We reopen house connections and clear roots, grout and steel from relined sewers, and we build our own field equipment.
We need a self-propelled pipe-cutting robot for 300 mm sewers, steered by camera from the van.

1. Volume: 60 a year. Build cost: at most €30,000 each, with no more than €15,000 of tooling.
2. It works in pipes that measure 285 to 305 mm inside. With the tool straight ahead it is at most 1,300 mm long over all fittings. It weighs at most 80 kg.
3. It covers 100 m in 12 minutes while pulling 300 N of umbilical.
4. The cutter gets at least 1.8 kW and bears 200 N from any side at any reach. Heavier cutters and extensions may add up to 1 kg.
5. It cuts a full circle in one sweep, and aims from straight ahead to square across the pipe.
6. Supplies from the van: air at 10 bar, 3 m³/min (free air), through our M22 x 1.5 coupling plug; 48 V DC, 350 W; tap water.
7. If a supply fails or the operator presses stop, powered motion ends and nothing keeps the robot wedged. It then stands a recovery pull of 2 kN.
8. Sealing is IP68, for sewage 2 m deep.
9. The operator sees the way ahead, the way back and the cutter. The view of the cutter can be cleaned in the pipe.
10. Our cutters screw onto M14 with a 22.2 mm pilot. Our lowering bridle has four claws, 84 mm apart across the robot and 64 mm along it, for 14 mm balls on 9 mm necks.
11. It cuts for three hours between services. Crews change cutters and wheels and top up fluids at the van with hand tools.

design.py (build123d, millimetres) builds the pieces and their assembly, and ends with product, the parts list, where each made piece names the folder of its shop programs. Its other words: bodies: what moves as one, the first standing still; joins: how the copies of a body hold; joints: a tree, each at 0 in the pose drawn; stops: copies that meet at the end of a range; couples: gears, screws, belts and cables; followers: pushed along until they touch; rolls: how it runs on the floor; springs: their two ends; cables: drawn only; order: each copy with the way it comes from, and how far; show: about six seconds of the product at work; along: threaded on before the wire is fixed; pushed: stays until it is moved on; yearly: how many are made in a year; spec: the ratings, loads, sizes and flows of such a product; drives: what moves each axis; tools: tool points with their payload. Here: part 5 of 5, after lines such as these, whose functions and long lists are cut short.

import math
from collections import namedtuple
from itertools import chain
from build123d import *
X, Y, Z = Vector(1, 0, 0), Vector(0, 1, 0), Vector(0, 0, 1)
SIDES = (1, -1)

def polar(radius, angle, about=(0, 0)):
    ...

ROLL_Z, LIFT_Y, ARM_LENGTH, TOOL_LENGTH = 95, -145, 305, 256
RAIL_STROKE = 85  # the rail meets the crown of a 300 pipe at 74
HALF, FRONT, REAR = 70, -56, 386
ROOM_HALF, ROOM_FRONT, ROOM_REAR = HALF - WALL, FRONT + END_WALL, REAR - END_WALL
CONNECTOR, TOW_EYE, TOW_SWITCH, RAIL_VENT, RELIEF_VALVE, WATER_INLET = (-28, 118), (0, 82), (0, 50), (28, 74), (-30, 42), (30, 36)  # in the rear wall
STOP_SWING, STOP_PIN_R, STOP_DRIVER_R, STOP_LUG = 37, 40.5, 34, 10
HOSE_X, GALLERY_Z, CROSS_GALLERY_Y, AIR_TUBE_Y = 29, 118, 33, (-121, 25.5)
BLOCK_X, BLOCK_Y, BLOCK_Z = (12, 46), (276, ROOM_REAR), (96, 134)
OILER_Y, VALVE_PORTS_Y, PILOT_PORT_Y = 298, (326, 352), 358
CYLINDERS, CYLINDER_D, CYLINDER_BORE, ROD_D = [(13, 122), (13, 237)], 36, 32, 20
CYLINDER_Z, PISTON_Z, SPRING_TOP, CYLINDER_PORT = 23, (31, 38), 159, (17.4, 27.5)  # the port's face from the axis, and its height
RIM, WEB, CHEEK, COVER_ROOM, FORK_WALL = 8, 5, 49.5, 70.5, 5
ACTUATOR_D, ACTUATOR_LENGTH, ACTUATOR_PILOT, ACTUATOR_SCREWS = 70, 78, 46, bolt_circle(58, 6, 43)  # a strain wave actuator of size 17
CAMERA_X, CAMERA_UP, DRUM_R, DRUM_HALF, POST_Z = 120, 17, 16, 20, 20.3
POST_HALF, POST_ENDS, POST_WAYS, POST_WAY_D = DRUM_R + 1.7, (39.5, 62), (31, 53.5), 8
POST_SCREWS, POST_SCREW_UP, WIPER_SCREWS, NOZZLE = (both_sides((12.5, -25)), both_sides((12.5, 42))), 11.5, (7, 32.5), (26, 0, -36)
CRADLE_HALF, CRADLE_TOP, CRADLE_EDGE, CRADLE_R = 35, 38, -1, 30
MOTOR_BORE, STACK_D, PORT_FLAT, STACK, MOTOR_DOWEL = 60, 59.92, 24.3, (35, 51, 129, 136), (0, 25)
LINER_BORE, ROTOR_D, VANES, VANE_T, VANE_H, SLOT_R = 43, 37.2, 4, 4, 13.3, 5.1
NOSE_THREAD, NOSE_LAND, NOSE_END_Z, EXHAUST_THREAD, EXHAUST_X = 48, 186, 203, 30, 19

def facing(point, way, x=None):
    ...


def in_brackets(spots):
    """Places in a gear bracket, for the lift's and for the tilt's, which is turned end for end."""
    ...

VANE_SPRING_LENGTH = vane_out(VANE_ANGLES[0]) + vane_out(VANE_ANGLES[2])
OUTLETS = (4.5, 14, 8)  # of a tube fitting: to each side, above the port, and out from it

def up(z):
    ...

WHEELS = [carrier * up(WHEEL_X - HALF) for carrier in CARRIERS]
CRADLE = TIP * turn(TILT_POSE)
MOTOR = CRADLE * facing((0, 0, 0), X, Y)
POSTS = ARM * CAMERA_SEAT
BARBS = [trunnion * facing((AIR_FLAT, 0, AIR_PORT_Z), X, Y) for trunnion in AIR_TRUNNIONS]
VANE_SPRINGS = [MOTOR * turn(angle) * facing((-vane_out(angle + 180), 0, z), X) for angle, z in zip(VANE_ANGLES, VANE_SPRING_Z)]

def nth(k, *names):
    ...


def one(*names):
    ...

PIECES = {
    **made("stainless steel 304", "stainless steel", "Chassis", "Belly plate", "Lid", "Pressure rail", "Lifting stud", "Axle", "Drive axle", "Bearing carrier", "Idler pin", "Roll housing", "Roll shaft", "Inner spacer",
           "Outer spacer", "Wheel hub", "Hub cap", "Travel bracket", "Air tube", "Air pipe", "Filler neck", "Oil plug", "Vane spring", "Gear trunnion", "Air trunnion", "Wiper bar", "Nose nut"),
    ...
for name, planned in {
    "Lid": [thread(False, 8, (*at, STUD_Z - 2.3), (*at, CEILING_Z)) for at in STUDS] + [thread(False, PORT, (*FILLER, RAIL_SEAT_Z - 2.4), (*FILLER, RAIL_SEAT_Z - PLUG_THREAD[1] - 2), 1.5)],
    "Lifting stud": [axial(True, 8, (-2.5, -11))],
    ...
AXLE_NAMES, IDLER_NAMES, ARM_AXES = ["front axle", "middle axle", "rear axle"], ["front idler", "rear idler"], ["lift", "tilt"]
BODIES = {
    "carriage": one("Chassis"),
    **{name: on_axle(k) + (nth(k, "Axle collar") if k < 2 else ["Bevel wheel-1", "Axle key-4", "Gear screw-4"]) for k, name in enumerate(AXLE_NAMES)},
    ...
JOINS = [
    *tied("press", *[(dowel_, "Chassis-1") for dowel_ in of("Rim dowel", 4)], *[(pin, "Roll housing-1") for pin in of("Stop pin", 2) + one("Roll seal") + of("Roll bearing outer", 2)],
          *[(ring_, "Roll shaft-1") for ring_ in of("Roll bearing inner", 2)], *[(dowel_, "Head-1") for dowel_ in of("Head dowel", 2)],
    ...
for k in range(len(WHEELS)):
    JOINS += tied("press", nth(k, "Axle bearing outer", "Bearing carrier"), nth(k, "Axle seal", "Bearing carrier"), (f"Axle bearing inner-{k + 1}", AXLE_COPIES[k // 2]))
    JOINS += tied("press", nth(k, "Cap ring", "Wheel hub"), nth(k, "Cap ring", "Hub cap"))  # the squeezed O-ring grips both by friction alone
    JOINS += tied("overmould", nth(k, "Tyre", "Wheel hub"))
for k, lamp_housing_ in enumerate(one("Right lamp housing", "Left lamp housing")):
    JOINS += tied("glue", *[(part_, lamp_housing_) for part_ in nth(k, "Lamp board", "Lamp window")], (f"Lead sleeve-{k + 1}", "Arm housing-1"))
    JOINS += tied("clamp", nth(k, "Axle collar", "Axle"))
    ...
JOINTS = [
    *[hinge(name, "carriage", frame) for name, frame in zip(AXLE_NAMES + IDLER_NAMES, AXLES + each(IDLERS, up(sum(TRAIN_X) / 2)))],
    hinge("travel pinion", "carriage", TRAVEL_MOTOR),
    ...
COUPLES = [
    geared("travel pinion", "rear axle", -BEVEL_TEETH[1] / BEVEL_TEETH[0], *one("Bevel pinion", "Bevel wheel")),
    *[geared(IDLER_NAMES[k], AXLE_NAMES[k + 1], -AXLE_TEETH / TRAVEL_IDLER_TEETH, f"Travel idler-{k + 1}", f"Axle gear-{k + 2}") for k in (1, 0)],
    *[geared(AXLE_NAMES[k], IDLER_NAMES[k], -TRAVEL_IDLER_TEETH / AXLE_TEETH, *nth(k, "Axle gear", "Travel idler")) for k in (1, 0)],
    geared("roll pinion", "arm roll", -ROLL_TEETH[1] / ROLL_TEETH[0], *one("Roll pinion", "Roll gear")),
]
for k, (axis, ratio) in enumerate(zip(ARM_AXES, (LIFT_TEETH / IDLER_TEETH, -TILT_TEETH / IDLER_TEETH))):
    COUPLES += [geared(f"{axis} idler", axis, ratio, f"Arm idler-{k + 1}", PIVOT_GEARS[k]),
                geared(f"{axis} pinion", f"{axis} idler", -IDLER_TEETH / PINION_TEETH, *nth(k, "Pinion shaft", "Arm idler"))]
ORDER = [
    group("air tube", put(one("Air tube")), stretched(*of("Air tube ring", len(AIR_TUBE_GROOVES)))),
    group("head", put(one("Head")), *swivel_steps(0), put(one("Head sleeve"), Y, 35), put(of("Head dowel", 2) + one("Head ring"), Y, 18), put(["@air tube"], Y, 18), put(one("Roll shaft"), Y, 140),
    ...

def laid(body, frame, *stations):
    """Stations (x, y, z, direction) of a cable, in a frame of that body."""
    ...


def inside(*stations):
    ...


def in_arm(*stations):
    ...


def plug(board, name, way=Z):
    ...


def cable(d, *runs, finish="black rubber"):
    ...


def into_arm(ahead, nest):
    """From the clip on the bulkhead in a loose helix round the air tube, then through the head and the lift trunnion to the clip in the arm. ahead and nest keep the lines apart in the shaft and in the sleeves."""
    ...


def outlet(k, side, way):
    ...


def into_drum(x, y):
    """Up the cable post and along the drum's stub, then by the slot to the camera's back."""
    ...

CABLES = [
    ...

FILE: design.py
    cable(4, plug(2, "lift"), in_arm((153, 10, 37, (0.6, 1, 0)), (162, 25, 14, -Z), (162, 25, -10, -Z), (*polar(ACTUATOR_D / 2, 15, in_brackets([(0, 0)])[0]), -36, (*polar(1, 195), 0)))),
    cable(4, plug(2, "tilt"), in_arm((167, 12, 37, Y), (168, 28, 14, -Z), (168, 28, -12, -Z), (*polar(ACTUATOR_D / 2, 150, in_brackets([(0, 0)])[1]), -34, (*polar(1, -30), 0)))),
    cable(1.5, plug(2, "camera"), in_arm((140, -5, 42, Y), (141, 25, 18, -Z), (141, 25, -12, -Z), (130, 27, -31, -X)), into_drum(0.6, 0.9)),
    cable(1.5, plug(2, "servo"), in_arm((156, -5, 58, Y), (138, 31, 60, -X), (126, 31, 54, -X)),
          laid("arm", POSTS, (0, -RIM, POST_WAYS[1], Y), (0, CAMERA_UP - 7, POST_WAYS[1], Y), (0, CAMERA_UP - 2, POST_Z + 30.2, (0, 0.5, -1)))),
    cable(16, laid("arm", BARBS[0], (0, 0, 6, Z)), laid("arm", BARBS[1], (0, 0, 6, -Z)), finish="blue rubber"),
    cable(4, inside((7, 330, 104, -Y), (6.5, 290, 92, -Y), (21, 267, 88, X), (35, 248, 88, -Y), (35, 226, 88, -Y)), outlet(1, 1, -1), finish="blue plastic"),
    cable(4, outlet(0, 1, 1), inside((CYLINDERS[0][0] - OUTLETS[0], sum(y for _, y in CYLINDERS) / 2, 108, Y)), outlet(1, -1, -1), finish="blue plastic"),
    cable(4, inside((4, 352, 100, -Z), (RAIL_VENT[0] - 8, 353, RAIL_VENT[1] + 1, X), (RAIL_VENT[0], ROOM_REAR - 5, RAIL_VENT[1], Y)), finish="blue plastic"),
    cable(3, inside((WATER_INLET[0], ROOM_REAR - 5, WATER_INLET[1], -Y), (36, 325, 26, -Y), (36, 110, 26, -Y), (8, 66, 62, Z), (8, 64, 100, Z), (4, 46, 115, -Y)),
          into_arm(4.5, (-2.2, 0)), in_arm((147, 24, 40, -Z), (147, 24, -22, -Z)), laid("arm", POSTS * Pos(NOZZLE), (0, -7, 0, Y)), finish="green plastic"),
]

product = {
    "name": "Six-wheeled sewer cutter robot",
    "yearly": 60,
    "pieces": PIECES,
    "bodies": BODIES,
    "joins": JOINS,
    "joints": JOINTS,
    "couples": COUPLES,
    "followers": [{"joint": "stop ring", "between": one("Stop ring", "Stop driver"), "pushed": True}] + [{"joint": f"vane {k + 1}", "between": [f"Vane-{k + 1}", "Liner-1"], "toward": 1} for k in range(VANES)],
    "stops": [{"joint": "rail", "at": 0, "between": one("Rail piston", "Rail cylinder")}, {"joint": "rail", "at": RAIL_STROKE, "between": one("Rail piston", "Rail guide")},
              *[{"joint": "stop ring", "at": -side * STOP_SWING, "between": ["Stop ring-1", f"Stop pin-{k + 1}"]} for k, side in enumerate(SIDES)]],
    "springs": [{"copy": f"Rail spring-{k + 1}", "from": ["rail", (*at, PISTON_Z[1])], "to": ["carriage", (*at, SPRING_TOP)]} for k, at in enumerate(CYLINDERS)]
    + [{"copy": f"Vane spring-{k + 1}", "from": [f"vane {k + 3}", frame.position], "to": [f"vane {k + 1}", (frame * up(VANE_SPRING_LENGTH)).position]} for k, frame in enumerate(VANE_SPRINGS)],
    "rolls": {"along": -Y, "wheels": [[AXLE_NAMES[n // 2], f"Tyre-{n + 1}"] for n in range(len(WHEELS))], "driven_by": "rear axle"},
    "drives": [
        {"joint": "rear axle", "by": one("Travel motor", "Travel motor shaft"), "rated": 34, "peak": 45, "speed": 138},
        {"joint": "arm roll", "by": one("Roll motor", "Roll motor shaft"), "rated": 115, "peak": 150, "speed": 18, "brake": True},
        {"joint": "lift", "by": nth(0, "Arm motor", "Arm motor shaft"), "rated": 110, "peak": 155, "speed": 7.5, "brake": True},
        {"joint": "tilt", "by": nth(1, "Arm motor", "Arm motor shaft"), "rated": 90, "peak": 125, "speed": 10, "brake": True},
        {"joint": "spindle", "by": one("Liner", "Rotor"), "rated": 4.3, "peak": 6.5, "speed": 27000},
        {"joint": "rail", "by": one("Rail cylinder", "Rail piston"), "rated": 1250, "peak": 1380, "speed": 25},
        {"joint": "camera", "by": one("Camera motor", "Camera motor shaft"), "rated": 0.2, "peak": 0.3, "speed": 60},
    ],
    "tools": [{"on": "Cutter body-1", "at": (MOTOR * up(TOOL_LENGTH)).position, "payload_kg": 1}],
    "cables": CABLES,
    "order": ORDER,
    "show": [
        {"move": {"rear axle": 200, "lift": -15, "tilt": -20}, "seconds": 1.5, "light": True},
        {"move": {"rail": RAIL_STROKE, "camera": 20, "lift": 20, "tilt": 22, "spindle": 1080}, "seconds": 1.5},
        {"move": {"arm roll": 55, "spindle": 2880}, "seconds": 1.2},
        {"move": {"arm roll": -55, "lift": 14, "tilt": 40, "spindle": 5400}, "seconds": 1.8},
        {"move": {"arm roll": 0, "lift": 0, "tilt": 0, "rail": 0, "camera": 0, "spindle": 6480}, "seconds": 1.2},
        {"move": {"rear axle": 0}, "seconds": 1},
    ],
    "spec": {"grams": 70000, "volts": 48, "watts": 350, "ip": 68,
             "loads": [{"on": "Cutter body-1", "newtons": 200, "way": X}],
             "flows": [{"of": "air", "bar": 10, "in": start.position, "out": end.position, "bore": bore} for start, end, bore in (
                 (facing((HOSE_X, REAR + 12, GALLERY_Z), Y), Pos(HOSE_X, VALVE_PORTS_Y[1], BLOCK_Z[1] - 3), 10), (Pos(HOSE_X, VALVE_PORTS_Y[0], BLOCK_Z[1] - 3), BARBS[0] * up(12), 10),
                 (BARBS[1] * up(12), MOTOR * Pos(-17, 0, STACK[0] - 4), 10),
                 (MOTOR * Pos(PORT_FLAT + 2.5, 0, STACK[2] - 15), CRADLE * Pos(EXHAUST_X, CRADLE_HALF - 9, 0), 5))]},
}
